We need a hot-swap battery backup module for our 12 V storage array. When mains fails, it has to hold up the bus until the write cache is safe in flash: 650 W for 75 seconds, with the bus never under 11.4 V. Afterwards it recharges from the same bus at 12 A at most and is ready again within half an hour. Each array takes two, and a technician must be able to swap one from the aisle, one-handed and without tools, while the array runs. Plan on 30,000 a year at a build cost under $120. Keep it under 1.1 kg.

The bay already exists. It's bare metal, 63 x 41 mm inside. Measured from the module's rear face when home, the bay's mouth is at 372 mm and the rack door at 410. A key in one lower edge, 2.3 mm high and 5.5 deep, runs 192 mm from the rear, and its end is the depth stop. The roof has a central slot 18 mm wide whose front edge is at 368. The backplane takes our usual power header: two 12 V blades and two returns at 40 A each, eight signal pins, two guide pins. Fans pull air from the backplane to the aisle, up to 30 °C going in, with 50 Pa to spend on the module. Radio noise mustn't leak out of the bay's mouth, and a status light must show at the front. People yank these things, so the grip has to take 120 N; letting go of the bay should take under 20 N from a thumb. Enclosure to flame class V-0, and pick a cell that's hard to set on fire, because it sits full for years.

We assemble boards and packs ourselves. Around us there are sheet-metal, machining, die-casting, moulding, stamping, extrusion, plating and gasket-cutting firms, plus the usual catalogue distributors.

# The design

**Seven cells and one converter**

The job is power more than energy: 650 W for 75 s is only 13.5 Wh. To leave room for ageing I design for 11.8 V at 62 A, which is 732 W, for 90 s. The 11.8 V lies between the normal bus and the 11.4 V floor, so the module takes over only when the bus sags. I allow 32 W of converter loss, so the cells must give 764 W.

For a cell that is hard to ignite I choose lithium iron phosphate, size 26650: 3.3 V, 2.5 Ah, 50 A, 76 g. Four in series could sit almost directly on the bus, but run down to 2.7 V each they would carry 650 / 10.8 = 60 A at the brief's own load, and their voltage would fall below the floor. Six carry 42 A there, but 47 A at my design load, close to the cell's limit. Seven carry 764 / 18.9 = 40 A. The extra cell costs 76 g and some money, and I accept that. High-energy 18650 cells, six in series at 3.0 V, would have to give 38 A, more than one such cell delivers, so they need twelve cells and many more welds, in a chemistry that burns more readily.

A 23 V string needs a converter down to the bus, and charging needs one up from it. A separate charger would mean a second set of switches and chokes. The cost limit decides for one two-phase stage that runs both ways.

**Filling a 40 mm slot**

A 65.2 mm cell cannot stand across a 62 mm case, so the cells lie lengthwise in two rows. Four end to end reach from 51 to 330 mm. That leaves too little length for a power board behind them, so the board lies flat under the cells. Through the thickness this gives 2 wall, 4 for solder tails and screw heads, 2 board, 1.8 under the cells, 26.2 cell, 2 squeezed foam and 2 wall: 40 mm exactly. Two rows of four offer eight places. Seven hold cells, and the eighth, near the connector, holds the heat sink over the power transistors.

The body is 370 x 62 x 40 mm. In 0.8 mm steel its skin of about 80,000 mm² weighs 505 g against some 190 g in 2 mm plastic, which would put the module near 1.24 kg. Aluminium of 1 mm would pass on mass at 217 g, but it needs a liner round a live string and separate bosses and handle. On cost I choose two moulded halves in PC-ABS V0, each with half the handle. At 30,000 a year one cavity for each is enough. Vents, hook window and tab opening run out to the seam, so the mould halves form them; the finger windows in the narrow walls need slides.

Six 2.9 x 25 screws clamp base, board, spacers and cover in one stack. The spacers are the connector's ears at the rear and tubes on the cell holder elsewhere, all 13 mm high. A seventh screw closes the handle bar. For a yank I take 150 N. Each leg is 6.6 x 3 mm, so it pulls at 75 / 19.8 = 3.8 MPa. The bar, 37 mm between leg centres, bends by 150 x 37 / 4 = 1,390 N·mm at the seam. The screw stands 1 mm forward of the bar's middle, toward the side that opens, about 5.8 mm from the edge that stays shut, and so sees about 240 N.

**Carrying 40 A from cell to cell**

The links are nickel-plated copper, 24 x 0.35 mm: 40 / 8.4 = 4.8 A/mm². Pure nickel is easier to weld but has about four times the resistance. Links between cells that lie end to end are welded flat on two cells side by side, then folded. Two of them span 10.8 mm so that the middle case screws can pass; three span 3.3 mm, and one flat link crosses between the rows. Only a 1.3 mm sense lead on each is soldered to the board. The string's ends carry tabs, bolted down with two M3 screws each.

The holder, in PC-ABS V0, cradles each cell on two saddles. Its fences, 28.5 mm high, stand between links of the two rows that are only 3 mm apart.

On the connector, 62 A over two blades is 31 A each. Return blades reach furthest, then 12 V, then signals, with the presence pin last. The guide pins' taper takes up 1.5 mm, more than the bay's play.

**Heat for ninety seconds**

The eight transistors lose about 17 W. They are cooled from the top through silicone pads by a sawn length of 6063 extrusion, about 32 g. With no air at all, 17 x 90 J warms it by 53 K. A high-side transistor losing 4.5 W adds about 40 K across its 0.8 mm of pad, so from 35 °C, which is 5 K above the brief's inlet, it reaches about 130 °C. The cells store their own heat: 14 W x 90 s / 76 J/K is 17 K, ending near 52 °C. A thermistor lies on the cell beside the sink and another on the cell in its exhaust, and the board stops discharge at 60 °C.

Carrying off 32 W at a 15 K rise takes 1.8 l/s. I estimate 36 Pa for that, still to be tested. The front slots open about 1,000 mm². A wall in the cover turns air from the first cell into the sink.

**The bay's mouth: radio noise and one thumb**

A plastic case stops no radio noise, so a perforated metal plate behind the front closes the mouth and must touch the bay all round. Separate gaskets would add pieces and rub off in use. I stamp plate and twelve spring fingers as one piece from 0.3 mm 301 stainless, nickel-plated. The fingers stand 2 mm proud. The gap to the bay's wall runs from 0 to 1 mm, so every finger that takes no set stays pressed by at least 1 mm wherever the module lies. The 4.9 mm holes open 41% of the front's area, and one of them passes the light pipe.

For holding, a screw needs a tool, and a sliding bolt needs a spring and guides. A hook on a bending arm is one moulding. I keep it separate from the case so that it can be polycarbonate and lie in the middle plane, under the slot; the seam jogs to the middle there. The arm is 2.5 mm thick and 17.1 mm long. The lower edge of the tab's opening stops the tab after 3.8 mm at the front wall. If the foot stays rigid, the arm bends as if about a point 16.5 mm behind the wall's face, by 3.8 / 16.5 = 0.23 rad. That is 0.23 x 1.25 / 17.1 = 1.7% mean strain and about 2.4% at the root, below polycarbonate's yield at about 6%, but already at the usual limit for repeated bending, before the notch of the 0.8 mm root radius, so the arm must get thinner. The hook then sinks about 3 mm, where 2.5 is needed. The hook leans forward by about 0.9 mm as it sinks, so its face stands 1 mm behind the slot's edge.

**Order of assembly**

Cells are welded into a string and every tap is measured. The board gets its parts, connector and sensors, then sink, holder and string; the tabs are bolted and the sense leads soldered. This pack drops on two pegs in the base. The shield follows with its light pipe while a fork draws in the upper and lower fingers, then the latch with its tab snapped on. The cover closes, the fork leaves through the front vents, and seven screws go in from one side. Labels come last.

**Against the brief**

- 650 W for 75 s, bus above 11.4 V: designed for 732 W and 90 s; to be tested.
- Recharge: set to 10 A, so 764 x 90 / 120 is about 10 minutes plus the final taper; to be tested.
- Mass: about 930 g as drawn, of which 532 g is cells. The converter's chokes, capacitors and control parts are not drawn, still need room on the board and have 170 g left; to be weighed.
- Bay and door: met. The body is 62 x 40 in 63 x 41, and the handle ends at 402 mm, before the door at 410. A rebate of at least 2.4 x 6 mm clears the key.
- Hook: met; it keeps at least 1.5 mm of hold when the module lies on the bay's floor.
- Air: to be tested against 50 Pa.
- Radio noise: contact at every position is met only while the fingers take no set. Pressed flush, they near 1.5 x 0.3 x 2 / 12.5² = 0.6% strain, about where hard 301 yields, and the fork bends the upper and lower ones twice as far, so the strip must get thinner. The leakage is to be tested.
- Status light: the pipe ends at the front face, but its lamp isn't in the model yet.
- Grip, 120 N: legs met at 150 N while the bar screw holds. They see 3.8 MPa in pull, and each bears about 50 x 9.9 = 500 N·mm in bending, of which the much stiffer bar leaves it about 100. If the bar opened, each would get the whole 1,390; the bar screw's thread, and the latch when someone pulls without pressing the tab, are to be pull-tested.
- Thumb force: I estimate about 15 N, but a quite rigid foot would raise it to 25 N, which a 2.2 mm arm would cut to 25 x (2.2 / 2.5)³ = 17 N; to be tested.
- Swap without tools: met; press, pull, push in. One-handed: to be tested, since it hangs on the thumb force and on the 0.1 mm that the leaning hook has left. A pull before the press uses that up and jams the hook, so its face has to slope back. With the array running: not shown; the converter needs an inrush limiter.
- V-0: met for the light pipe; the other grades must be listed V-0 at their thinnest wall, 0.9 mm at the base's lip. The pipe's 3 mm end is part of the front face, where plain polycarbonate would miss the class. So the pipe is a clear polycarbonate rated V-0 at 3 mm, which costs a little more and may dim the light slightly, to be checked from the aisle.
- Hard-to-ignite cell: met by the chemistry. Its ageing at full charge has to be worked out.
- $120: not costed. The single converter, moulded-in handle, one-piece latch arm and catalogue cells serve it.

Weak spots I accept: current density reaches 6.6 A/mm² across the tabs' bolt holes; the fork is an awkward step; and the open slots let dust in with the air. Still open: in a long backup without air the high-side transistors reach 35 + 80 + 40 = 155 °C by the time the cells reach 60 °C at 136 s, too hot for the FR4 board, so the sink needs its own sensor; and the module can slide 1 mm while latched, where the buyer has to confirm the presence pin's contact.

design.py (build123d, millimetres) builds the pieces and their assembly, and ends with product, the parts list, where each made piece names the folder of its shop programs. Its other words: bodies: what moves as one, the first standing still; joins: how the copies of a body hold; flexible: thin and springy; stops: copies that meet at the end of a range; order: each copy with the way it comes from, and how far; show: about six seconds of the product at work; stands: false if it is held, hung or bolted down; mounted: what a wall, door or bench holds; part_of: the larger machine; limbs: a latch, tab or flap that bends as part of its piece; yearly: how many are made in a year; spec: the ratings, loads, sizes and flows of such a product; tools: tool points with their payload.

FILE: design.py
"""Hot-swap battery backup module for a 12 V storage array: seven LFP cells in series, 11.8 V at 62 A for 90 s.

Pieces are drawn lying down: x from the connector to the handle, y up from half height, z out of the far face.
"""
from math import cos, radians, tan

from build123d import *


LENGTH, HEIGHT, THICK, WALL, EDGE_R = 370, 62, 40, 2, 0.6
MID, TOP = THICK / 2, HEIGHT / 2
DRAFT, RIB_DRAFT, RIB = 1, 0.5, 1.2
SEAM, SEAM_GAP, JOG = 24, 0.2, (358.5, 362.5)  # the seam jogs to the middle before the hook
BASE_DEPTH, COVER_DEPTH = SEAM, THICK - SEAM - SEAM_GAP
LIP, LIP_H, LIP_PLAY, LIP_LEAD = 0.9, 1.8, 0.1, 0.8
LIPS = [((8, 316), 0.5), ((322, 338), LIP_PLAY)]  # with their end play; the short one aligns the halves
KEY_L, KEY_H, KEY_R = 192, 2.5, 3  # rebate that passes the bay's key
KEY_DEPTH = 6
NOTCH_L, NOTCH_DEPTH = 3.5, 9.5
RECESS_X, RECESS_H, RECESS_DEPTH = (4, 344), 47, 0.3
LEDGE_X, LEDGE_L = range(55, 320, 52), 4  # ribs that stiffen the walls and carry the board
VENT, VENT_FOOT, REAR_VENTS, VENT_PITCH, PLUG_WINDOW = 9, 3, 5, 10.6, 54
FRONT_VENTS, FRONT_BARS = ((-27.5, -16), (-9, 1.5), (18.8, 27.5)), (-15, -10, 2.3)
BAR_RIB = (5, 1.4)  # behind each bar between vents

# Handle; each half carries one leg and half of the bar
HANDLE_Y, LEG_H, LEG_T, GUSSET = -2, 6.6, 3, 3.4
BAR_X, BAR_W, BAR_LIP, BAR_BEVEL, BAR_R = 397, 10, 1.4, 2.5, 3
HANDLE_END = BAR_X + BAR_W / 2
DIMPLE_D, DIMPLE_DEPTH, DIMPLE_Z = 4, 0.2, 9

# Screws, all driven from the far side
SCREW_D, SCREW_L, HEAD_D, HEAD_H = 2.9, 25, 5.5, 2.4
CLEAR_D, PILOT_D, BORE_D, BORE_DEPTH = 3.4, 2.4, 6, 4.5
SEAT_D, BOSS_D, TIE_H, TIE_PITCH = 8.4, 6.2, 13.5, 4.2
SCREW_X, SCREW_Y = (12, 190.5, 335), 22
BOARD_SCREWS = [(x, side * SCREW_Y) for x in SCREW_X for side in (-1, 1)]
BAR_SCREW = (BAR_X + 1, HANDLE_Y - BAR_LIP / 2)  # toward the side of the bar that a pull would open

# Board and what stands on it
BOARD_X, BOARD_W, BOARD_T, BOARD_R, BOARD_Z = (6, 339), 56, 2, 2, 6
DECK = BOARD_Z + BOARD_T
SPACER_H = 13  # the holder's tubes and the connector's ears, between board and cover bosses
PEG_X, PEG_D, PEG_SEAT, PEG_HOLES = (9, 335), 2.4, 3.4, ((2.5, 2.5), (3.5, 2.5))  # a hole under the header, a slot in front
FET_L, FET_W, FET_H = 6, 5, 1
SINK_X, SINK_Y, SINK_L, SINK_W, SINK_H = 79.5, -14, 42, 23, 29
SINK_FOOT, SINK_BASE, FINS, FIN_T, FIN_R = 6, 3, 6, 1.4, 0.5
BOLT_D, BOLT_L, BOLT_HEAD, NUT_AF, NUT_H, SINK_HOLES = 3, 8, 5.6, 5.5, 2.4, (-10, 10)
WASHER_D, WASHER_HOLE, WASHER_T = 7, 3.2, 0.5  # DIN 137 wave washer, drawn flat
PAD, PAD_T, PAD_SQUEEZE = (37, 7, 1), 1, 0.2
SINK_WING = FET_H + PAD_T - PAD_SQUEEZE
LANE = 7.8  # each converter phase has a lane beside the sink's foot
FET_X = (94.5, 86.5, 75, 65.5)  # charge switch, discharge switch, high side, low side
FETS = [(x, SINK_Y + side * LANE, turn) for side in (-1, 1) for x, turn in zip(FET_X, (180, 0, 0, 90 * side))]

# Power-blade header with the host's pin-out
PLUG_X, PLUG_W, PLUG_WALL, PLUG_DEPTH, PLUG_LEAD, EAR = (NOTCH_L, 18), 37, 1.6, 10, 1, 8
GUIDE_X, GUIDE_Y, GUIDE_D, GUIDE_LEAD = (0.5, 10), 23, 4, (3, 1.5)  # pins that centre the module, which floats in its bay
BLADE_Y, BLADE_T, BLADE_H, TAIL_X, TAIL_L = (-14.5, -9, 9, 14.5), 1, 7, 12.5, 8
PIN, PIN_PITCH, PIN_HOLE, PIN_X = 0.64, 2.54, 1, 14
TIP_RETURN, TIP_POWER, TIP_SIGNAL, TIP_PRESENCE = 5.5, 6.5, 8, 9.5  # return mates first, presence last
PIN_GRID = [((column - 1.5) * PIN_PITCH, (row - 0.5) * PIN_PITCH) for row in range(2) for column in range(4)]
LEAD_OUT, BLADE_SLOT = 1.5, (9, 1.4)

# Cells of IEC size 26650
CELL_D, CELL_L, BUTTON_D, BUTTON_H = 26.2, 65.2, 13, 0.5
CELL_X, ROW_Y, CELL_LIFT = (84, 152.5, 228.5, 297), 14, 1.8
CELL_H = CELL_LIFT + CELL_D / 2
CELLS = [(x, ROW_Y, 0) for x in CELL_X] + [(x, -ROW_Y, 180) for x in CELL_X[:0:-1]]  # in series, from pack minus
PLUS_ENDS = [Location((x, y), turn) * Pos(CELL_L / 2, 0) for x, y, turn in CELLS]
PACK_ENDS = [Location((CELL_X[0] - CELL_L / 2, ROW_Y), 180), PLUS_ENDS[-1]]
RING_D, RING_HOLE, RING_T = 25, 14, 0.25

# Welded links join the cells, and a bolted tab ends the string; only a thin sense lead of each link is soldered
LINK_T, LINK_W, LINK_R, LINK_FOLD = 0.35, 24, 0.8, 12.5
SHORT_GAP, LONG_GAP = CELL_X[1] - CELL_X[0] - CELL_L, CELL_X[2] - CELL_X[1] - CELL_L
SHORT_LINKS, LONG_LINKS, CROSS_LINK = PLUS_ENDS[0:5:2], PLUS_ENDS[1:6:4], PLUS_ENDS[3]
SENSE_W, SENSE_Y, SENSE_L, SENSE_SLOT = 1.3, -3, CELL_H + BOARD_T + LEAD_OUT, (0.7, 2)
SENSE_LEADS = [tuple((end * Pos(LINK_T / 2, SENSE_Y)).position)[:2] for end in PLUS_ENDS[:-1]]
TAB_FOOT, TAB_BOLT, TAB_PITCH, TAB_R = 9.5, 5.2, 13, 1
TAB_BOLTS = [tuple((end * Pos(TAB_BOLT, side * TAB_PITCH / 2)).position)[:2] for end in PACK_ENDS for side in (-1, 1)]
BOLTS = [(SINK_X + x, SINK_Y) for x in SINK_HOLES] + TAB_BOLTS

# Cell holder, and what else bears on the cells
HOLDER_WALL, HOLDER_FLOOR, HOLDER_H, POCKET_L, SADDLE_X = 1.5, 1.2, 9, 67, 18
LINK_ROOM, SENSE_WINDOW, TUBE_D = 1.5, 5, 6.4
FENCE_X, FENCE_H = ((52, 104), (114, 123), (183, 198), (258, 267)), 28.5  # walls between sink and cell 1, and between links
BAFFLES, BAFFLE_PLAY = ((7, 16, COVER_DEPTH), (0, 8, 8)), 0.8  # in the cover, at the string's ends: offset, width, depth
FOAM = (50, 12, 2, 3)  # length, width, corner, thickness
SENSED_CELLS = CELLS[0], CELLS[-1]  # beside the sink and in its exhaust
NTC_X, NTC_W, NTC_T, NTC_PITCH, NTC_HOLE = (-10, 12), 4, 0.5, 2, 0.9  # film thermistor along the can
NTC_LEADS = [[(x + NTC_X[1], y + side * NTC_PITCH / 2) for side in (-1, 1)] for x, y, _ in SENSED_CELLS]
SENSOR_X, SENSOR_PAD_D, SENSOR_PAD_T, SENSOR_WINDOW = -8, 7.5, 2, (29, 9)  # foam presses its tip to the can, off the board

# EMI shield
FINGER_X, FINGER_W, FINGER_PITCH, FINGER_PAIR, FINGER_PROUD = 352.5, 4.5, 16.25, 22, 2
FINGER_ANGLE, CREST_R, WINDOW_L, WINDOW_W = 36, 1.8, 12.5, 5.5
SHIELD_X, SHIELD_T, FINGER_TAIL, SHIELD_PLAY = 340, 0.3, 3, 0.15
SHIELD_R = (1.5, 1.8)  # bends across and along the strip's grain
SHIELD_H, SHIELD_W = HEIGHT - 2 * WALL - 0.7, THICK - 2 * WALL  # over the fingers' roots
MESH_D, MESH_PITCH, MESH_COUNT = 4.9, 5.5, (9, 6)
STOP_L, STOP_H, STOP_LEAD = 3.5, (BOARD_Z - WALL, 7), (0.6, 1.2)  # the shield's stops in base and cover

# Latch and release tab; the bay's slot leaves 1 free in front of the hook, which leans forward as it sinks
LATCH_W, LATCH_PLAY, HOOK_X, HOOK_H, HOOK_LAND = 16, 0.3, (363.2, 367), 2.5, 0.5
ARM_Y, ARM_T, ARM_R, POST_T, LATCH_SWING, HOOK_ROOM = 27.2, 2.5, 0.8, 2.5, 8.5, 1.5
FOOT_X, FOOT_T, FOOT_H, FOOT_W, FOOT_PLAY, FOOT_LEAD = 343.6, 3.4, 7, 30, 0.15, 0.8
CRUSH_R, CRUSH_PROUD, CRUSH_SHORT = 0.6, 0.2, 2  # ribs on the foot's corners take up its play
ROOT_X, KNOB_X = FOOT_X + FOOT_T / 2 + ARM_R, HOOK_X[0] + POST_T
KNOB_END, KNOB_Y, KNOB_H, KNOB_W, KNOB_BEVEL, RIDGE_R = 381, 12.8, 7.5, 19, 3, 1
TONGUE_L, TONGUE_T, TONGUE_PLAY, FLANGE_W = 12, 2.5, 0.2, 23
BARB_X, BARB_H, BARB_W = (5, 8), 0.45, 5  # under the tongue, from the tab's mouth
# the lower edge of the tab's opening ends the arm's swing
STOP_Y = ARM_Y - (ARM_Y - KNOB_Y + KNOB_H / 2) / cos(radians(LATCH_SWING)) - (LENGTH - ROOT_X) * tan(radians(LATCH_SWING))

PIPE, PIPE_Y, PIPE_PLAY, LED_X, LED_ROOM = 3, -12.5, 0.1, 335, 1.5  # status light
LABEL_T, LABEL_TOP = 0.2, 21.5
RATING_LABEL, NOTICE_LABEL, LABEL_X = (66, 44, 2.5), (56, 27.5, 0.8), (5.5, 72)

FROM_X, FROM_Y = (Align.MIN, Align.CENTER), (Align.CENTER, Align.MIN)
ON_FLOOR = (Align.CENTER, Align.CENTER, Align.MIN)


def mean(pair):
    return sum(pair) / 2


def span(pair):
    return pair[1] - pair[0]


def cored(section, mouth, floor):
    """A drafted hollow: it has the sketch's size at z = mouth and narrows down to z = floor."""
    with BuildPart() as hollow:
        extrude(section.sketch, mouth - floor, taper=RIB_DRAFT)
        mirror(about=Plane.XY.offset(mouth / 2), mode=Mode.REPLACE)
    return hollow.part


def cored_holes(places, d, mouth, floor):
    with BuildSketch() as holes:
        with Locations(*places):
            Circle(d / 2)
    return cored(holes, mouth, floor)


def beyond_seam(depth):
    """All that lies past the rim of a half."""
    with BuildPart() as room:
        with BuildSketch(Plane.XZ):
            Polygon((-LENGTH, depth), (JOG[0], depth), (JOG[1], MID), (2 * LENGTH, MID),
                    (2 * LENGTH, 2 * THICK), (-LENGTH, 2 * THICK), align=None)
        extrude(amount=2 * HEIGHT, both=True)
    return room.part


def case_form(cover, inset=0, front=LENGTH):
    """The drafted outside of a half; with an inset, its hollow."""
    depth = COVER_DEPTH if cover else BASE_DEPTH
    with BuildPart() as form:
        with Locations((front / 2, 0, inset)):
            Box(front - 2 * inset, HEIGHT - 2 * inset, THICK - inset, align=ON_FLOOR)
        draft(form.faces().filter_by(Axis.Y) + form.faces().sort_by(Axis.X)[:1], Plane.XY.offset(depth), -DRAFT)
        draft(form.faces().sort_by(Axis.X)[-1], Plane.XY.offset(MID), -RIB_DRAFT if inset else RIB_DRAFT)
        fillet(form.edges().group_by(Axis.Z)[0].sort_by(Axis.X)[:-1], EDGE_R)
        with BuildSketch(mode=Mode.PRIVATE) as step:
            if cover:
                with Locations((0, -TOP + KEY_H + inset)):
                    Rectangle(2 * (KEY_L + inset), HEIGHT, align=(Align.CENTER, Align.MAX))
                    if not inset:
                        Rectangle(2 * KEY_R, 2 * KEY_R)
                        with Locations((KEY_R, KEY_R)):
                            Circle(KEY_R, mode=Mode.SUBTRACT)
            else:
                Rectangle(2 * (NOTCH_L + inset), 2 * HEIGHT)
        extrude(step.sketch, (KEY_DEPTH if cover else NOTCH_DEPTH) + inset, taper=DRAFT, mode=Mode.SUBTRACT)
    return form.part


def outside_pockets(cover):
    """What is sunk into a broad face: the label recess, or room for the screw heads."""
    with BuildPart() as pockets:
        with BuildSketch():
            if cover:
                with Locations((mean(RECESS_X), 0)):
                    RectangleRounded(span(RECESS_X), RECESS_H, RATING_LABEL[2])
            else:
                with Locations(*BOARD_SCREWS, BAR_SCREW):
                    Circle(BORE_D / 2)
        extrude(amount=RECESS_DEPTH if cover else BORE_DEPTH)
    return pockets.part


def shield_stop(height, lead):
    """A rib whose chamfer leads the shield's edge in."""
    with BuildPart() as stop:
        with BuildSketch():
            Rectangle(STOP_L, RIB, align=FROM_X)
        extrude(amount=height, taper=RIB_DRAFT)
        chamfer(stop.edges().group_by(Axis.Z)[-1].sort_by(Axis.X)[0], lead)
    return stop.part


def case_half(cover):
    """What both halves have: shell, half the handle, windows, vents, ribs and the latch's pocket."""
    with BuildPart() as half:
        add(case_form(cover))
        add(case_form(cover, WALL), mode=Mode.SUBTRACT)
        # handle leg and bar
        upper, lower = HANDLE_Y + LEG_H / 2, HANDLE_Y - LEG_H / 2
        with BuildSketch():
            Polygon((LENGTH - 1, lower - GUSSET - 1), (LENGTH + GUSSET, lower), (BAR_X, lower), (BAR_X, upper),
                    (LENGTH + GUSSET, upper), (LENGTH - 1, upper + GUSSET + 1), align=None)
        extrude(amount=LEG_T)
        rear = BAR_X - BAR_W / 2
        with BuildSketch():
            Polygon((rear, lower - BAR_LIP), (HANDLE_END - 1, lower - BAR_LIP), (HANDLE_END, lower + 1),
                    (HANDLE_END, upper - BAR_LIP), (HANDLE_END - BAR_BEVEL, upper), (rear + 1, upper), align=None)
        extrude(amount=MID, taper=RIB_DRAFT)
        with BuildSketch(Plane.XZ.offset(-HANDLE_Y)):  # blend from leg to bar
            with Locations((rear - BAR_R, LEG_T + BAR_R)):
                Rectangle(BAR_R + 1.5, BAR_R, align=(Align.MIN, Align.MAX))
                Circle(BAR_R, mode=Mode.SUBTRACT)
        extrude(amount=LEG_H / 2 - 0.1, both=True)
        # finger windows in the broad wall and in both narrow walls
        with Locations((FINGER_X, 0, 0)):
            with GridLocations(0, FINGER_PITCH, 1, 4):
                Box(WINDOW_L, WINDOW_W, 4 * WALL, mode=Mode.SUBTRACT)
        with Locations((FINGER_X, 0, MID - FINGER_PAIR / 2)):
            Box(WINDOW_L, 2 * HEIGHT, WINDOW_W, mode=Mode.SUBTRACT)
        # vents, tab opening and hook window, all open to the seam
        with BuildSketch(mode=Mode.PRIVATE) as vents:
            for vent in FRONT_VENTS:
                with Locations((LENGTH, mean(vent))):
                    Rectangle(3 * WALL, span(vent))
        add(cored(vents, MID, VENT_FOOT), mode=Mode.SUBTRACT)
        with BuildSketch(Plane.XY.offset(WALL)):
            with Locations(*[(LENGTH - WALL / 2 - BAR_RIB[0] / 2, y) for y in FRONT_BARS]):
                Rectangle(*BAR_RIB)
        extrude(amount=MID - WALL, taper=RIB_DRAFT)
        with BuildSketch(mode=Mode.PRIVATE) as opening:
            with Locations((LENGTH, STOP_Y)):
                Rectangle(3 * WALL, KNOB_Y + KNOB_H / 2 + LATCH_PLAY - STOP_Y, align=FROM_Y)
        add(cored(opening, MID, MID - KNOB_W / 2 - LATCH_PLAY), mode=Mode.SUBTRACT)
        with BuildSketch(mode=Mode.PRIVATE) as window:
            with Locations((HOOK_X[0] - LATCH_PLAY, TOP)):
                Rectangle(LATCH_PLAY + span(HOOK_X) + HOOK_ROOM, 3 * WALL, align=FROM_X)
        add(cored(window, MID, MID - LATCH_W / 2 - LATCH_PLAY), mode=Mode.SUBTRACT)
        add(beyond_seam(COVER_DEPTH if cover else BASE_DEPTH), mode=Mode.SUBTRACT)
        with BuildSketch(Plane.XY.offset(WALL)):
            with Locations(*[(x, side * (TOP - WALL / 2 - LEDGE_L / 2)) for x in LEDGE_X for side in (-1, 1)]):
                Rectangle(RIB, LEDGE_L)
        extrude(amount=BOARD_Z - WALL, taper=RIB_DRAFT)
        # staggered stops on both sides of the shield
        with Locations(*[Location((SHIELD_X - SHIELD_PLAY, side * FINGER_PITCH / 2, WALL), 180) for side in (-1, 1)],
                       *[Pos(SHIELD_X + SHIELD_T + SHIELD_PLAY, y, WALL) for y in (0, -FINGER_PITCH)]):
            add(shield_stop(STOP_H[cover], STOP_LEAD[cover]))
        # pocket for the latch's foot
        pocket, rim = (FOOT_T + 2 * FOOT_PLAY, FOOT_H + 2 * FOOT_PLAY), MID - LATCH_W / 2 - FOOT_PLAY
        with BuildSketch(Plane.XY.offset(WALL)):
            with Locations((FOOT_X, FINGER_PITCH)):
                Rectangle(pocket[0] + 2 * RIB, pocket[1] + 2 * RIB)
        extrude(amount=rim - WALL, taper=RIB_DRAFT)
        with BuildSketch(mode=Mode.PRIVATE) as foot:
            with Locations((FOOT_X, FINGER_PITCH)):
                Rectangle(*pocket)
        add(cored(foot, MID, WALL), mode=Mode.SUBTRACT)
        chamfer(half.faces(Select.LAST).filter_by(Axis.Z).sort_by(Axis.Z)[-1].inner_wires()[0].edges(), FOOT_LEAD / 2)
    return half.part


def make_base():
    with BuildPart() as base:
        add(case_half(cover=False))
        with BuildSketch(Plane.XY.offset(BASE_DEPTH)):
            for lip, _ in LIPS:
                with Locations((mean(lip), 0)):
                    with GridLocations(0, HEIGHT - 2 * WALL + LIP, 1, 2):
                        Rectangle(span(lip), LIP)
        extrude(amount=LIP_H)
        chamfer(base.edges().filter_by(Axis.Y).group_by(Axis.Z)[-1], LIP_LEAD)
        # connector window and the light pipe's notch
        with BuildSketch(mode=Mode.PRIVATE) as window:
            Rectangle(2 * (BOARD_X[0] + 1), PLUG_WINDOW)
        add(cored(window, BASE_DEPTH, VENT_FOOT), mode=Mode.SUBTRACT)
        with Locations((LENGTH, PIPE_Y, MID - PIPE)):
            Box(3 * WALL, PIPE + 2 * PIPE_PLAY, PIPE, align=ON_FLOOR, mode=Mode.SUBTRACT)
        # screw seats under the board, and the pegs that place it
        with BuildSketch(Plane.XY.offset(WALL)):
            with Locations(*BOARD_SCREWS):
                Circle(SEAT_D / 2)
            with Locations(*[(x, 0) for x in PEG_X]):
                Circle(PEG_SEAT / 2)
        extrude(amount=BOARD_Z - WALL, taper=RIB_DRAFT)
        with BuildSketch(Plane.XY.offset(BOARD_Z)):
            with Locations(*[(x, 0) for x in PEG_X]):
                Circle(PEG_D / 2)
        extrude(amount=BOARD_T - 0.2)
        chamfer(base.edges(Select.LAST).group_by(Axis.Z)[-1], PEG_D / 4)
        add(outside_pockets(cover=False), mode=Mode.SUBTRACT)
        add(cored_holes(BOARD_SCREWS, CLEAR_D, BOARD_Z, BORE_DEPTH), mode=Mode.SUBTRACT)
        add(cored_holes([BAR_SCREW], CLEAR_D, MID, BORE_DEPTH), mode=Mode.SUBTRACT)
    return base.part


def make_cover():
    """Drawn like the base with its broad face on z = 0, but of the other hand."""
    with BuildPart() as cover:
        add(case_half(cover=True))
        for lip, play in LIPS:
            with Locations((mean(lip), 0, COVER_DEPTH)):
                with GridLocations(0, HEIGHT - 2 * WALL, 1, 2):
                    Box(span(lip) + 2 * play, 2 * (LIP + LIP_PLAY), 2 * LIP_H, mode=Mode.SUBTRACT)
        with BuildSketch(mode=Mode.PRIVATE) as vents:
            with GridLocations(0, VENT_PITCH, 1, REAR_VENTS):
                Rectangle(3 * WALL, VENT)
        add(cored(vents, COVER_DEPTH, VENT_FOOT), mode=Mode.SUBTRACT)
        with BuildSketch(Plane.XY.offset(WALL)):
            with Locations((WALL / 2 + BAR_RIB[0] / 2, 0)):
                with GridLocations(0, VENT_PITCH, 1, REAR_VENTS - 1):
                    Rectangle(*BAR_RIB)
        extrude(amount=COVER_DEPTH - WALL, taper=RIB_DRAFT)
        # stops for the end cells; the first also turns the air from cell 1 into the sink
        for end, (offset, width, depth) in zip(PACK_ENDS, BAFFLES):
            with BuildSketch(Plane.XY.offset(WALL)):
                with Locations(end * Pos(LINK_T + BAFFLE_PLAY, offset)):
                    Rectangle(RIB, width, align=FROM_X)
            extrude(amount=depth - WALL, taper=RIB_DRAFT)
        # bosses, each tied to its wall by two ribs
        with BuildSketch(Plane.XY.offset(WALL)):
            with Locations(*BOARD_SCREWS):
                Circle(BOSS_D / 2)
        extrude(amount=THICK - DECK - SPACER_H - WALL, taper=RIB_DRAFT)
        tie = TOP - WALL / 2 - SCREW_Y
        with BuildSketch(Plane.XY.offset(WALL)):
            with Locations(*[(x, y + y / SCREW_Y * tie / 2) for x, y in BOARD_SCREWS]):
                with GridLocations(TIE_PITCH, 0, 2, 1):
                    Rectangle(RIB, tie)
        extrude(amount=TIE_H - WALL, taper=RIB_DRAFT)
        add(case_form(True, front=2 * LENGTH), mode=Mode.INTERSECT)
        add(cored_holes([*BOARD_SCREWS, BAR_SCREW], PILOT_D, MID, WALL), mode=Mode.SUBTRACT)
        add(outside_pockets(cover=True), mode=Mode.SUBTRACT)
        with Locations((BAR_X, HANDLE_Y + LEG_H / 2, DIMPLE_Z)):
            Cylinder(DIMPLE_D / 2, 2 * DIMPLE_DEPTH, rotation=(90, 0, 0), mode=Mode.SUBTRACT)
        mirror(about=Plane.XY, mode=Mode.REPLACE)
    return cover.part

def make_latch():
    """Cantilever with a ramped hook; a post leads down from the hook to the tongue that carries the tab."""
    under, over = ARM_Y - ARM_T / 2, ARM_Y + ARM_T / 2
    foot, (heel, face) = FINGER_PITCH - FOOT_H / 2, HOOK_X
    back, front = FOOT_X - FOOT_T / 2, FOOT_X + FOOT_T / 2
    low, high = KNOB_Y - TONGUE_T / 2, KNOB_Y + TONGUE_T / 2
    tip, taper = KNOB_X + TONGUE_L, TONGUE_L * tan(radians(RIB_DRAFT))
    with BuildPart() as latch:
        with BuildSketch() as side:
            Polygon((back, foot), (front, foot), (front, under), (heel, under), (heel, low), (tip, low + taper),
                    (tip, high - taper), (KNOB_X, high), (KNOB_X, under), (face, over), (face, TOP + HOOK_H),
                    (face - HOOK_LAND, TOP + HOOK_H), (heel, TOP - 0.1), (heel, over), (back, over), align=None)
            fillet(side.vertices().filter_by(lambda v: abs(v.Y - ARM_Y) < ARM_T), ARM_R)
        extrude(amount=LATCH_W / 2, taper=RIB_DRAFT)
        with BuildSketch():
            with Locations((FOOT_X, FINGER_PITCH)):
                Rectangle(FOOT_T, FOOT_H)
        extrude(amount=FOOT_W / 2, taper=RIB_DRAFT)
        chamfer(latch.edges().group_by(Axis.Z)[-1], FOOT_LEAD)
        with BuildSketch():
            with Locations((FOOT_X, FINGER_PITCH)):
                with GridLocations(FOOT_T + 2 * (CRUSH_PROUD - CRUSH_R), FOOT_H + 2 * (CRUSH_PROUD - CRUSH_R), 2, 2):
                    Circle(CRUSH_R)
        extrude(amount=FOOT_W / 2 - CRUSH_SHORT, taper=RIB_DRAFT)
        with BuildSketch():
            with Locations((KNOB_X, low)):
                Polygon((BARB_X[0], BARB_H), (BARB_X[0], -BARB_H), (mean(BARB_X) - 1, -BARB_H), (BARB_X[1], BARB_H / 2),
                        (BARB_X[1], BARB_H), align=None)
        extrude(amount=BARB_W / 2)
        mirror(about=Plane.XY)
    return latch.part


def tab_socket():
    with BuildPart() as socket:
        with BuildSketch(Plane.YZ):
            Rectangle(TONGUE_T + TONGUE_PLAY, LATCH_W + 2 * TONGUE_PLAY)
        extrude(amount=TONGUE_L + 0.5, taper=RIB_DRAFT)
    return socket.part


def barb_window(depth):
    with BuildPart() as window:
        with Locations((mean(BARB_X), -TONGUE_T / 2)):
            Box(span(BARB_X) + TONGUE_PLAY, depth, BARB_W + 4 * TONGUE_PLAY, align=(Align.CENTER, Align.MAX, Align.CENTER))
    return window.part


def make_release_tab():
    """Snaps on the latch's tongue; its flange lies behind the front wall."""
    reach = KNOB_END - KNOB_X
    with BuildPart() as tab:
        with BuildSketch() as side:
            Rectangle(reach, KNOB_H, align=FROM_X)
            chamfer(side.vertices().group_by(Axis.X)[-1].sort_by(Axis.Y)[0], KNOB_BEVEL)
            with Locations((reach - RIDGE_R, KNOB_H / 2)):
                Circle(RIDGE_R)
        extrude(amount=KNOB_W / 2, taper=RIB_DRAFT)
        with BuildSketch():
            Rectangle(LENGTH - WALL - LATCH_PLAY - KNOB_X, KNOB_H, align=FROM_X)
        extrude(amount=FLANGE_W / 2, taper=RIB_DRAFT)
        mirror(about=Plane.XY)
        add([tab_socket(), barb_window(KNOB_H)], mode=Mode.SUBTRACT)
    return tab.part


def make_light_pipe():
    """Stands over the lamp; a face at 45 degrees turns the light to the front."""
    drop, run = MID - DECK - LED_ROOM, LENGTH - LED_X + PIPE / 2
    with BuildPart() as pipe:
        with BuildSketch():
            Polygon((0, -drop), (PIPE, -drop), (PIPE, -PIPE), (run, -PIPE), (run, 0), (PIPE, 0), (0, -PIPE), align=None)
        extrude(amount=PIPE / 2, both=True)
    return pipe.part


def finger_path(width, outside):
    """Corners of a finger's outer face, (out from the middle, up from the plate), from the plate to the tail."""
    root, slope = width / 2, radians(FINGER_ANGLE)
    peak = outside / 2 + FINGER_PROUD + (CREST_R + SHIELD_T) * (1 / cos(slope) - 1)
    crest, run = FINGER_X - SHIELD_X, (peak - root) / tan(slope)
    return [(root - 2.5, 0), (root, 0), (root, crest - run), (peak, crest), (root, crest + run), (root, crest + run + FINGER_TAIL)]


PLATE = [width - 2 * (r + SHIELD_T) for width, r in zip((SHIELD_H, SHIELD_W), SHIELD_R)]
# staggered rows of holes, one of which passes the light pipe
MESH = [(PIPE_Y + (k - 2 - row % 2 / 2) * MESH_PITCH, (row - 2) * MESH_PITCH * cos(radians(30)) - PIPE / 2)
        for row in range(MESH_COUNT[1]) for k in range(row % 2, MESH_COUNT[0] + row % 2)]


def make_shield():
    """Perforated plate with twelve fingers."""
    with BuildPart() as shield:
        with BuildSketch():
            RectangleRounded(*PLATE, 0.2)
            with Locations(*MESH):
                Circle(MESH_D / 2, mode=Mode.SUBTRACT)
        extrude(amount=SHIELD_T)
        for plane, width, outside, r, pitch, count in ((Plane.XZ, SHIELD_H, HEIGHT, SHIELD_R[0], FINGER_PAIR, 2),
                                                       (Plane.YZ, SHIELD_W, THICK, SHIELD_R[1], FINGER_PITCH, 4)):
            with BuildSketch(mode=Mode.PRIVATE) as section:
                with BuildLine():
                    FilletPolyline(finger_path(width, outside), radius=(r + SHIELD_T, r, CREST_R + SHIELD_T, r))
                    offset(amount=SHIELD_T, side=Side.LEFT)
                make_face()
                mirror(about=Plane.YZ)
            for k in range(count):
                extrude(plane.offset((k - (count - 1) / 2) * pitch) * section.sketch, FINGER_W / 2, both=True)
    return shield.part


def make_cell_holder():
    pocket_w = (BOARD_W - 3 * HOLDER_WALL) / 2
    pockets = [(x, y / ROW_Y * (pocket_w + HOLDER_WALL) / 2) for x, y, _ in CELLS]
    with BuildPart() as holder:
        with BuildSketch():
            with Locations(*pockets):
                Rectangle(POCKET_L + 2 * HOLDER_WALL, pocket_w + 2 * HOLDER_WALL)
        extrude(amount=HOLDER_H, taper=RIB_DRAFT)
        with BuildSketch():
            with Locations((CELL_X[1], 0)):
                Rectangle(BOARD_X[1] - CELL_X[1], BOARD_W, align=FROM_X)
        extrude(amount=HOLDER_FLOOR, taper=RIB_DRAFT)
        # screw tubes, and the socket of the light pipe
        with BuildSketch():
            with Locations(*BOARD_SCREWS[2:]):
                Circle(TUBE_D / 2)
        extrude(amount=SPACER_H, taper=RIB_DRAFT)
        with BuildSketch():
            with Locations((LED_X, PIPE_Y)):
                Rectangle(TUBE_D, TUBE_D)
        extrude(amount=MID - PIPE - DECK, taper=RIB_DRAFT)
        with BuildSketch(mode=Mode.PRIVATE) as socket:
            with Locations((LED_X, PIPE_Y)):
                Rectangle(PIPE + 2 * PIPE_PLAY, PIPE + 2 * PIPE_PLAY)
        add(cored(socket, MID - PIPE - DECK, 0), mode=Mode.SUBTRACT)
        add(cored_holes(BOARD_SCREWS[2:], CLEAR_D, SPACER_H, 0), mode=Mode.SUBTRACT)
        # a pocket with two saddles for each cell
        with BuildSketch(mode=Mode.PRIVATE) as beds:
            with Locations(*pockets):
                Rectangle(POCKET_L, pocket_w)
                with GridLocations(2 * SADDLE_X, 0, 2, 1):
                    Rectangle(HOLDER_WALL, pocket_w, mode=Mode.SUBTRACT)
        add(cored(beds, HOLDER_H, HOLDER_FLOOR), mode=Mode.SUBTRACT)
        with Locations(*[(x, y, CELL_H) for x, y, _ in CELLS]):
            Cylinder(CELL_D / 2, CELL_L, rotation=(0, 90, 0), mode=Mode.SUBTRACT)
        # ways through the walls for the links and the end tabs
        with BuildSketch(mode=Mode.PRIVATE) as ways:
            for ends, gap in ((SHORT_LINKS, SHORT_GAP), (LONG_LINKS, LONG_GAP)):
                with Locations(*[end * Pos(gap / 2, HOLDER_WALL / 2 - ROW_Y) for end in ends]):
                    Rectangle(gap, 2 * LINK_ROOM, align=FROM_Y)
            with Locations((CELL_X[-1] + POCKET_L / 2, 0)):
                Rectangle(LINK_ROOM, 2 * HOLDER_WALL, align=(Align.MAX, Align.CENTER))
        add(cored(ways, HOLDER_H, HOLDER_FLOOR), mode=Mode.SUBTRACT)
        with BuildSketch(mode=Mode.PRIVATE) as tabs:
            for end, side in zip(PACK_ENDS, (1, -1)):
                with Locations((end.position.X + LINK_ROOM / 2, side * (TOP + HOLDER_WALL / 2) / 2)):
                    Rectangle(TAB_FOOT, TOP - HOLDER_WALL / 2, align=(Align.MAX, Align.CENTER))
        add(cored(tabs, HOLDER_H, 0), mode=Mode.SUBTRACT)
        with BuildSketch():
            for fence in FENCE_X:
                with Locations((mean(fence), 0)):
                    Rectangle(span(fence), HOLDER_WALL)
        extrude(amount=FENCE_H, taper=RIB_DRAFT)
        # windows in the floor for the sense leads and the thermistors
        with BuildSketch(mode=Mode.PRIVATE) as windows:
            with Locations(*SENSE_LEADS):
                Rectangle(SENSE_WINDOW, SENSE_WINDOW)
            with Locations(*[(x + mean(NTC_X), y) for x, y, _ in SENSED_CELLS]):
                SlotOverall(*SENSOR_WINDOW)
        add(cored(windows, HOLDER_H, 0), mode=Mode.SUBTRACT)
    return holder.part


def make_cell():
    """Along x, plus toward +x."""
    with BuildPart() as cell:
        with BuildSketch(Plane.YZ.offset(-CELL_L / 2)):
            Circle(CELL_D / 2)
        extrude(amount=CELL_L - BUTTON_H)
        fillet(cell.edges().filter_by(GeomType.CIRCLE), 0.5)
        with BuildSketch(cell.faces().sort_by(Axis.X)[-1]):
            Circle(BUTTON_D / 2)
        extrude(amount=BUTTON_H)
    return cell.part


def make_insulating_ring():
    with BuildPart() as ring:
        Cylinder(RING_D / 2, RING_T, align=ON_FLOOR)
        Hole(RING_HOLE / 2)
    return ring.part


def sense_lead():
    with BuildPart() as lead:
        with Locations((0, SENSE_Y)):
            Box(LINK_T, SENSE_W, SENSE_L, align=(Align.MIN, Align.CENTER, Align.MAX))
    return lead.part


def folded_link(gap):
    """From the middle of a cell's plus end, along +x; it is welded flat on two cells that lie side by side, then folded."""
    with BuildPart() as link:
        with BuildSketch():
            with Locations((gap / 2, -LINK_FOLD)):
                RectangleRounded(gap, 2 * LINK_W, LINK_R + LINK_T, align=FROM_Y)
            offset(amount=-LINK_T, mode=Mode.SUBTRACT)
        extrude(amount=LINK_W / 2, both=True)
        with BuildSketch(Plane.YZ):
            Rectangle(LINK_W, LINK_W, align=(Align.MAX, Align.CENTER))
            Circle(LINK_W / 2)
        extrude(amount=gap, mode=Mode.INTERSECT)
        add(sense_lead())
    return link.part


def make_short_link():
    return folded_link(SHORT_GAP)


def make_long_link():
    return folded_link(LONG_GAP)


def make_cross_link():
    """Joins the two rows at the front."""
    with BuildPart() as link:
        with BuildSketch(Plane.YZ):
            with Locations((-ROW_Y, 0)):
                SlotCenterToCenter(2 * ROW_Y, LINK_W)
        extrude(amount=LINK_T)
        add(sense_lead())
    return link.part


def make_cell_tab():
    """From the middle of a cell's end; its foot points along +x and is bolted to the board."""
    with BuildPart() as tab:
        with BuildSketch(Plane.XZ):
            with Locations((0, -CELL_H)):
                RectangleRounded(2 * TAB_FOOT, 2 * LINK_W, LINK_R + LINK_T, align=Align.MIN)
            offset(amount=-LINK_T, mode=Mode.SUBTRACT)
        extrude(amount=LINK_W / 2, both=True)
        with BuildSketch(Plane.YZ):
            Rectangle(LINK_W, CELL_H, align=(Align.CENTER, Align.MAX))
            Circle(LINK_W / 2)
        extrude(amount=TAB_FOOT, mode=Mode.INTERSECT)
        fillet(tab.edges().filter_by(Axis.Z).group_by(Axis.X)[-1], TAB_R)
        with Locations((TAB_BOLT, 0)):
            with GridLocations(0, TAB_PITCH, 1, 2):
                Hole(CLEAR_D / 2)
    return tab.part


def make_thermistor():
    with BuildPart() as sensor:
        with Locations((mean(NTC_X), 0, CELL_LIFT - NTC_T)):
            Box(span(NTC_X) + NTC_T, NTC_W, NTC_T, align=ON_FLOOR)
        with Locations((NTC_X[1], 0, -BOARD_T - LEAD_OUT)):
            with GridLocations(0, NTC_PITCH, 1, 2):
                Box(NTC_T, NTC_T, LEAD_OUT + BOARD_T + CELL_LIFT, align=ON_FLOOR)
    return sensor.part


def make_board():
    with BuildPart() as board:
        with BuildSketch():
            with Locations((mean(BOARD_X), 0)):
                RectangleRounded(span(BOARD_X), BOARD_W, BOARD_R)
            for places, d in ((BOARD_SCREWS + BOLTS, CLEAR_D), (sum(NTC_LEADS, []), NTC_HOLE),
                              ([(PIN_X + row, y) for y, row in PIN_GRID], PIN_HOLE)):
                with Locations(*places):
                    Circle(d / 2, mode=Mode.SUBTRACT)
            for x, hole in zip(PEG_X, PEG_HOLES):
                with Locations((x, 0)):
                    SlotOverall(*hole, mode=Mode.SUBTRACT)
            with Locations(*[(TAIL_X, y) for y in BLADE_Y]):
                SlotOverall(*BLADE_SLOT, mode=Mode.SUBTRACT)
            with Locations(*SENSE_LEADS):
                SlotOverall(*SENSE_SLOT[::-1], rotation=90, mode=Mode.SUBTRACT)
        extrude(amount=BOARD_T)
    return board.part


def make_connector():
    mouth, tail = PLUG_X[0], BOARD_T + LEAD_OUT
    floor = mouth + PLUG_DEPTH
    with BuildPart() as plug:
        with BuildSketch():
            with Locations((mean(PLUG_X), 0)):
                Rectangle(span(PLUG_X), PLUG_W)
            with Locations((SCREW_X[0], 0)):
                SlotCenterToCenter(2 * SCREW_Y, EAR, rotation=90)
            with Locations(*BOARD_SCREWS[:2]):
                Circle(CLEAR_D / 2, mode=Mode.SUBTRACT)
        extrude(amount=SPACER_H)
        face = Plane.YZ.offset(mouth).shift_origin((mouth, 0, SPACER_H / 2))
        with BuildSketch(face):
            Rectangle(PLUG_W - 2 * PLUG_WALL, SPACER_H - 2 * PLUG_WALL)
        extrude(amount=PLUG_DEPTH, mode=Mode.SUBTRACT)
        chamfer(plug.faces().sort_by(Axis.X)[0].inner_wires()[0].edges(), PLUG_LEAD)
        for side in (-1, 1):
            (tip, root), (long, taken_up), r = GUIDE_X, GUIDE_LEAD, GUIDE_D / 2
            with BuildSketch(Plane((0, side * GUIDE_Y, SPACER_H / 2))):
                Polygon((tip, 0), (root, 0), (root, r), (tip + long, r), (tip, r - taken_up), align=None)
            revolve(axis=Axis((0, side * GUIDE_Y, SPACER_H / 2), (1, 0, 0)))
        for y in BLADE_Y:
            with Locations((floor, y, SPACER_H / 2)):
                Box(floor - (TIP_RETURN if y > 0 else TIP_POWER), BLADE_T, BLADE_H, align=(Align.MAX, Align.CENTER, Align.CENTER))
            with Locations((TAIL_X, y, -tail)):
                Box(TAIL_L, BLADE_T, tail, align=ON_FLOOR)
        for k, (y, row) in enumerate(PIN_GRID):
            with Locations((floor, y, SPACER_H / 2 + row)):
                Box(floor - (TIP_SIGNAL if k else TIP_PRESENCE), PIN, PIN, align=(Align.MAX, Align.CENTER, Align.CENTER))
            with Locations((PIN_X + row, y, -tail)):
                Box(PIN, PIN, tail, align=ON_FLOOR)
    return plug.part


def make_transistor():
    with BuildPart() as fet:
        Box(FET_L, FET_W, FET_H, align=ON_FLOOR)
    return fet.part


def sink_section():
    """The foot stands on the board; the wings lie on the transistors' pads."""
    with BuildSketch() as section:
        Rectangle(SINK_FOOT, SINK_WING, align=FROM_Y)
        with Locations((0, SINK_WING)):
            Rectangle(SINK_W, SINK_BASE, align=FROM_Y)
            with GridLocations((SINK_W - FIN_T) / (FINS - 1), 0, FINS, 1):
                Rectangle(FIN_T, SINK_H - SINK_WING, align=FROM_Y)
        fillet(section.vertices(), FIN_R)
    return section.sketch


def make_heat_sink():
    with BuildPart() as sink:
        with BuildSketch(Plane.YZ):
            add(sink_section())
        extrude(amount=SINK_L / 2, both=True)
        with Locations(*[(x, 0) for x in SINK_HOLES]):
            Hole(BOLT_D / 2)
    return sink.part


def die_cut(length, width, radius, thickness):
    with BuildPart() as sheet:
        with BuildSketch():
            RectangleRounded(length, width, radius)
        extrude(amount=thickness)
    return sheet.part


def make_thermal_pad():
    return die_cut(*PAD, PAD_T)


def make_sensor_pad():
    with BuildPart() as pad:
        Cylinder(SENSOR_PAD_D / 2, SENSOR_PAD_T, align=ON_FLOOR)
    return pad.part


def make_foam_pad():
    return die_cut(*FOAM)


def make_rating_label():
    return die_cut(*RATING_LABEL, LABEL_T)


def make_notice_label():
    return die_cut(*NOTICE_LABEL, LABEL_T)


def pan_screw(d, length, head, point):
    with BuildPart() as screw:
        with BuildSketch(Plane.XZ) as side:
            Polygon((0, -length), (d / 2 - point / 2, -length), (d / 2, point - length), (d / 2, 0), (head / 2, 0),
                    (head / 2, HEAD_H), (0, HEAD_H), align=None)
            fillet(side.vertices().group_by(Axis.Y)[-1].sort_by(Axis.X)[-1], HEAD_H / 2)
        revolve(axis=Axis.Z)
        with BuildSketch(Plane.XY.offset(HEAD_H)):
            Rectangle(d, d / 4)
            Rectangle(d / 4, d)
        extrude(amount=-HEAD_H / 2, mode=Mode.SUBTRACT)
    return screw.part


def make_case_screw():
    return pan_screw(SCREW_D, SCREW_L, HEAD_D, PILOT_D)


def make_bolt():
    return pan_screw(BOLT_D, BOLT_L, BOLT_HEAD, 0.4)


def make_nut():
    with BuildPart() as nut:
        with BuildSketch():
            RegularPolygon(NUT_AF / 2, 6, major_radius=False)
            Circle(BOLT_D / 2, mode=Mode.SUBTRACT)
        extrude(amount=NUT_H)
    return nut.part


def make_washer():
    with BuildPart() as washer:
        Cylinder(WASHER_D / 2, WASHER_T, align=ON_FLOOR)
        Hole(WASHER_HOLE / 2)
    return washer.part


STAND = Location((0, MID, TOP + FINGER_PROUD), (90, 0, 0))


def at(x, y, z, turn=(0, 0, 0)):
    return STAND * Location((x, y, z), turn)


def point(x, y, z):
    return list(at(x, y, z).position)

if __name__ == "__main__":
    cell, ring, cell_tab, short_link, long_link = make_cell(), make_insulating_ring(), make_cell_tab(), make_short_link(), make_long_link()
    transistor, thermal_pad, thermistor, sensor_pad = make_transistor(), make_thermal_pad(), make_thermistor(), make_sensor_pad()
    foam, case_screw, bolt, washer, nut = make_foam_pad(), make_case_screw(), make_bolt(), make_washer(), make_nut()
    cell_axes = at(0, 0, DECK + CELL_H)
    label_places = [at(x + size[0] / 2, LABEL_TOP - size[1] / 2, THICK - RECESS_DEPTH)
                    for x, size in zip(LABEL_X, (RATING_LABEL, NOTICE_LABEL))]
    assembly = Compound(children=[
        at(0, 0, 0) * make_base(),  # Base-1
        at(0, 0, THICK) * make_cover(),  # Cover-1
        at(0, 0, MID) * make_latch(),  # Latch-1
        at(KNOB_X, KNOB_Y, MID) * make_release_tab(),  # Release tab-1
        at(SHIELD_X, 0, MID) * Plane.YZ.location * make_shield(),  # EMI shield-1
        at(LED_X - PIPE / 2, PIPE_Y, MID, (90, 0, 0)) * make_light_pipe(),  # Light pipe-1
        at(0, 0, BOARD_Z) * make_board(),  # Board-1
        at(0, 0, DECK) * make_connector(),  # Blade connector-1
        *[at(x, y, DECK, (0, 0, turn)) * transistor for x, y, turn in FETS if x != FET_X[2]],  # MOSFET
        *[at(x, y, DECK, (0, 0, turn)) * transistor for x, y, turn in FETS if x == FET_X[2]],  # High-side MOSFET
        *[at(SINK_X, SINK_Y + side * LANE, DECK + FET_H - PAD_SQUEEZE) * thermal_pad for side in (-1, 1)],  # Thermal pad
        at(SINK_X, SINK_Y, DECK) * make_heat_sink(),  # Heat sink-1
        *[at(x, y, BOARD_Z - WASHER_T) * washer for x, y in BOLTS],  # Wave washer
        *[at(SINK_X + x, SINK_Y, BOARD_Z - WASHER_T, (180, 0, 0)) * bolt for x in SINK_HOLES],  # Sink screw
        *[at(x, y, BOARD_Z - WASHER_T, (180, 0, 0)) * bolt for x, y in TAB_BOLTS],  # Tab screw
        *[at(x, y, DECK + LINK_T) * nut for x, y in TAB_BOLTS],  # Tab nut
        at(0, 0, DECK) * make_cell_holder(),  # Cell holder-1
        *[at(x + SENSOR_X, y, DECK) * sensor_pad for x, y, _ in SENSED_CELLS],  # Sensor pad
        *[at(x, y, DECK) * thermistor for x, y, _ in SENSED_CELLS],  # Thermistor
        *[cell_axes * Location((x, y), turn) * cell for x, y, turn in CELLS],  # Cell
        *[cell_axes * end * Plane.YZ.offset(-BUTTON_H).location * ring for end in PLUS_ENDS],  # Insulating ring
        *[cell_axes * end * short_link for end in SHORT_LINKS],  # Short link
        *[cell_axes * end * long_link for end in LONG_LINKS],  # Long link
        cell_axes * CROSS_LINK * make_cross_link(),  # Cross link-1
        *[cell_axes * end * cell_tab for end in PACK_ENDS],  # Cell tab
        *[at(x, y, THICK - WALL - FOAM[3]) * foam for x, y, _ in CELLS],  # Foam pad
        *[at(x, y, BORE_DEPTH, (180, 0, 0)) * case_screw for x, y in (*BOARD_SCREWS, BAR_SCREW)],  # Case screw
        label_places[0] * make_rating_label(),  # Rating label-1
        label_places[1] * make_notice_label(),  # Notice label-1
    ])


def copies(name, count):
    return [f"{name}-{k + 1}" for k in range(count)]


NEAR, FAR, FRONT, REAR = [0, -1, 0], [0, 1, 0], [1, 0, 0], [-1, 0, 0]
COUNT = len(CELLS)
CASE_PLASTIC = {"material": "PC-ABS V0", "finish": "#222527 plastic"}
LINK_METAL = {"material": "copper", "finish": "nickel"}
FET_TYPE = "N-channel MOSFET NTMFSC1D6N06CL, 5 x 6 with a bare metal top, 60 V"
TRANSISTORS = copies("MOSFET", len(FETS) - 2) + copies("High-side MOSFET", 2)
LINKS = ["Short link-1", "Long link-1", "Short link-2", "Cross link-1", "Short link-3", "Long link-2"]  # in series
STRING = ["Cell tab-1", *LINKS, "Cell tab-2"]


def next_cell(n):
    """A cell, its ring, and the link or tab on its plus end."""
    return [{"put": [copy], "from": REAR if CELLS[n - 1][2] else FRONT, "travel": 10}
            for copy in (f"Cell-{n}", f"Insulating ring-{n}", STRING[n])]


product = {
    "name": "Storage array battery backup module",
    "yearly": 30000,
    "part_of": "storage array",
    "stands": False,
    "mounted": ["Base-1"],  # the bay guides both halves and holds the unit by the latch's hook
    "pieces": {
        "Base": {"folder": "base", **CASE_PLASTIC},
        "Cover": {"folder": "cover", **CASE_PLASTIC},
        "Latch": {"folder": "latch", "material": "PC V0", "finish": "#2c2e31 plastic"},
        "Release tab": {"folder": "release_tab", "material": "PC-ABS V0", "finish": "#c85a32 plastic"},
        "EMI shield": {"folder": "shield", "material": "stainless spring steel 301", "finish": "nickel", "flexible": True},
        "Light pipe": {"folder": "light_pipe", "material": "PC V0", "finish": "clear"},  # a clear grade, V-0 at 3 mm
        "Board": {"folder": "board", "material": "FR4", "finish": "green"},
        "Cell holder": {"folder": "cell_holder", **CASE_PLASTIC},
        "Cell tab": {"folder": "cell_tab", **LINK_METAL},
        "Short link": {"folder": "short_link", **LINK_METAL},
        "Long link": {"folder": "long_link", **LINK_METAL},
        "Cross link": {"folder": "cross_link", **LINK_METAL},
        "Insulating ring": {"folder": "insulating_ring", "material": "card", "finish": "#4f7a5c card"},
        "Heat sink": {"folder": "heat_sink", "material": "aluminium 6063-T6", "finish": "aluminium"},
        "Thermal pad": {"folder": "thermal_pad", "material": "silicone", "finish": "grey rubber"},  # ceramic-filled, 3 W/mK
        "Sensor pad": {"folder": "sensor_pad", "material": "foam", "finish": "dark grey foam"},
        "Foam pad": {"folder": "foam_pad", "material": "foam", "finish": "dark grey foam"},  # a flame-retardant grade
        "Rating label": {"folder": "rating_label", "material": "PET", "finish": "#c4cad0 plastic"},
        "Notice label": {"folder": "notice_label", "material": "PET", "finish": "#e6ebf2 plastic"},
        # the cell's can wears a shrink sleeve
        "Cell": {"bought": "rechargeable lithium-ion (LiFePO4) cell 26650, 3.3 V 2.5 Ah 50 A", "material": "nickel-plated steel",
                 "finish": "#3f9a56 paint", "grams": 76},
        "Blade connector": {"bought": "right-angle power-blade header, 4 blades 40 A, 8 signal pins and 2 guide pins",
                            "finish": "black plastic", "grams": 14},
        # losses at full load; a low side has the 2 W, a pack switch half of it
        "MOSFET": {"bought": f"{FET_TYPE}, 2 W", "finish": "black plastic", "grams": 0.1},
        "High-side MOSFET": {"bought": f"{FET_TYPE}, 4.5 W", "finish": "black plastic", "grams": 0.1},
        "Thermistor": {"bought": "thin-film NTC thermistor 10k, 25 mm, with leads", "finish": "#c8902e plastic", "grams": 0.1},
        "Case screw": {"bought": f"TAPPING {SCREW_D}x{SCREW_L}"},
        "Sink screw": {"bought": f"ISO7045 M{BOLT_D}x{BOLT_L}"},
        "Tab screw": {"bought": f"ISO7045 M{BOLT_D}x{BOLT_L}"},
        "Tab nut": {"bought": f"ISO4032 M{BOLT_D}"},
        "Wave washer": {"bought": f"DIN137 M{BOLT_D}"},
    },
    "bodies": {"module": ["Base-1"]},
    "joins": [
        *[[part, "Board-1", "solder"] for part in ("Blade connector-1", *TRANSISTORS, *copies("Thermistor", 2), *LINKS)],
        *[[strap, f"Cell-{n + 1}", "weld"] for n in range(COUNT) for strap in STRING[n:n + 2]],  # laser spot welds
        ["Latch-1", "Base-1", "press"], ["Latch-1", "Cover-1", "press"],  # on the foot's crush ribs
        ["Release tab-1", "Latch-1", "snap"],
        # pads, rings and labels are self-adhesive
        *[[pad, "Heat sink-1", "glue"] for pad in copies("Thermal pad", 2)],
        *[[ring, cell, "glue"] for ring, cell in zip(copies("Insulating ring", COUNT), copies("Cell", COUNT))],
        *[[pad, "Board-1", "glue"] for pad in copies("Sensor pad", 2)],
        *[[stuck, "Cover-1", "glue"] for stuck in (*copies("Foam pad", COUNT), "Rating label-1", "Notice label-1")],
    ],
    "limbs": [{"name": "latch", "of": "Latch-1", "with": ["Release tab-1"], "range": [0, LATCH_SWING],
               "box": [[ROOT_X, 0, -LATCH_W], [KNOB_END, HEIGHT, LATCH_W]], "at": point(ROOT_X, ARM_Y, MID), "axis": FAR}],
    "stops": [{"joint": "latch", "at": LATCH_SWING, "between": ["Release tab-1", "Base-1"]}],  # and the cover alike
    "order": [
        # the string's taps are measured before it goes on the board, where it fits one way only
        {"group": "string", "steps": [{"put": ["Cell tab-1"]}, *[step for n in range(COUNT) for step in next_cell(n + 1)]]},
        {"group": "sink", "steps": [
            {"put": ["Heat sink-1"]},
            {"put": copies("Thermal pad", 2), "from": FAR, "travel": 10}]},
        {"group": "pack", "steps": [
            {"put": ["Board-1"]},
            {"put": TRANSISTORS, "from": NEAR, "travel": 10},
            {"put": ["Blade connector-1"], "from": NEAR, "travel": 10},
            {"put": copies("Sensor pad", 2), "from": NEAR, "travel": 10},
            {"put": copies("Thermistor", 2), "from": NEAR, "travel": 10},
            {"put": ["@sink"], "from": NEAR, "travel": 20},
            {"put": copies("Wave washer", len(BOLTS))[:2], "from": FAR, "travel": 10},
            {"put": copies("Sink screw", 2), "from": FAR, "travel": 15},
            {"put": ["Cell holder-1"], "from": NEAR, "travel": 35},
            {"put": ["@string"], "from": NEAR, "travel": 40},
            {"put": copies("Wave washer", len(BOLTS))[2:], "from": FAR, "travel": 10},
            {"put": copies("Tab screw", len(TAB_BOLTS)), "from": FAR, "travel": 15},
            {"put": copies("Tab nut", len(TAB_BOLTS)), "from": NEAR, "travel": 30}]},
        {"group": "shield", "steps": [
            {"put": ["EMI shield-1"]},
            {"put": ["Light pipe-1"], "from": REAR, "travel": 35}]},
        {"group": "latch", "steps": [
            {"put": ["Latch-1"]},
            {"put": ["Release tab-1"], "from": FRONT, "travel": 15}]},
        {"group": "cover", "steps": [
            {"put": ["Cover-1"]},
            {"put": copies("Foam pad", COUNT), "from": FAR, "travel": 25}]},
        {"put": ["Base-1"]},
        # a fork draws the tails of the upper and lower fingers in; it leaves through the front vents once the case is shut
        *[{"put": [group], "from": NEAR, "travel": 45} for group in ("@pack", "@shield", "@latch", "@cover")],
        {"put": copies("Case screw", len(BOARD_SCREWS) + 1), "from": FAR, "travel": 35},
        {"put": ["Rating label-1", "Notice label-1"], "from": NEAR, "travel": 10},
    ],
    "show": [
        {"light": True, "seconds": 1.5},
        {"move": {"latch": LATCH_SWING}, "seconds": 1.2},
        {"move": {"latch": 0}, "seconds": 0.8},
        {"move": {"latch": LATCH_SWING}, "seconds": 1.2},
        {"move": {"latch": 0}, "seconds": 0.8},
    ],
    "spec": {
        "size": [HANDLE_END, THICK + 2 * FINGER_PROUD, HEIGHT + 2 * FINGER_PROUD],
        "grams": 930,
        "volts": 12,
        "watts": 732,
        "swap": {"pull": FRONT, "grip": "Base-1", "release": "latch", "tools": False},  # the handle is of both halves
        # The air takes the converter's loss. The cells store theirs: 14 W each for the rated 90 s warm them by 17 K, to 52 C, and
        # leave at 15 W in all over the recharge. A longer backup ends when a thermistor reads 60 C.
        "air": {"in": REAR, "watts": 32, "rise": 15},
        "amps": dict.fromkeys(("Cell tab-1", "Short link-1", "Long link-1", "Cross link-1"), 40),  # with the cells run down to 2.7 V
        # a short pull on the middle of the handle, which both halves share
        "loads": [{"on": "Cover-1", "newtons": 150, "way": FRONT, "at": point(BAR_X - BAR_W / 2, HANDLE_Y, MID + 2)}],
    },
}
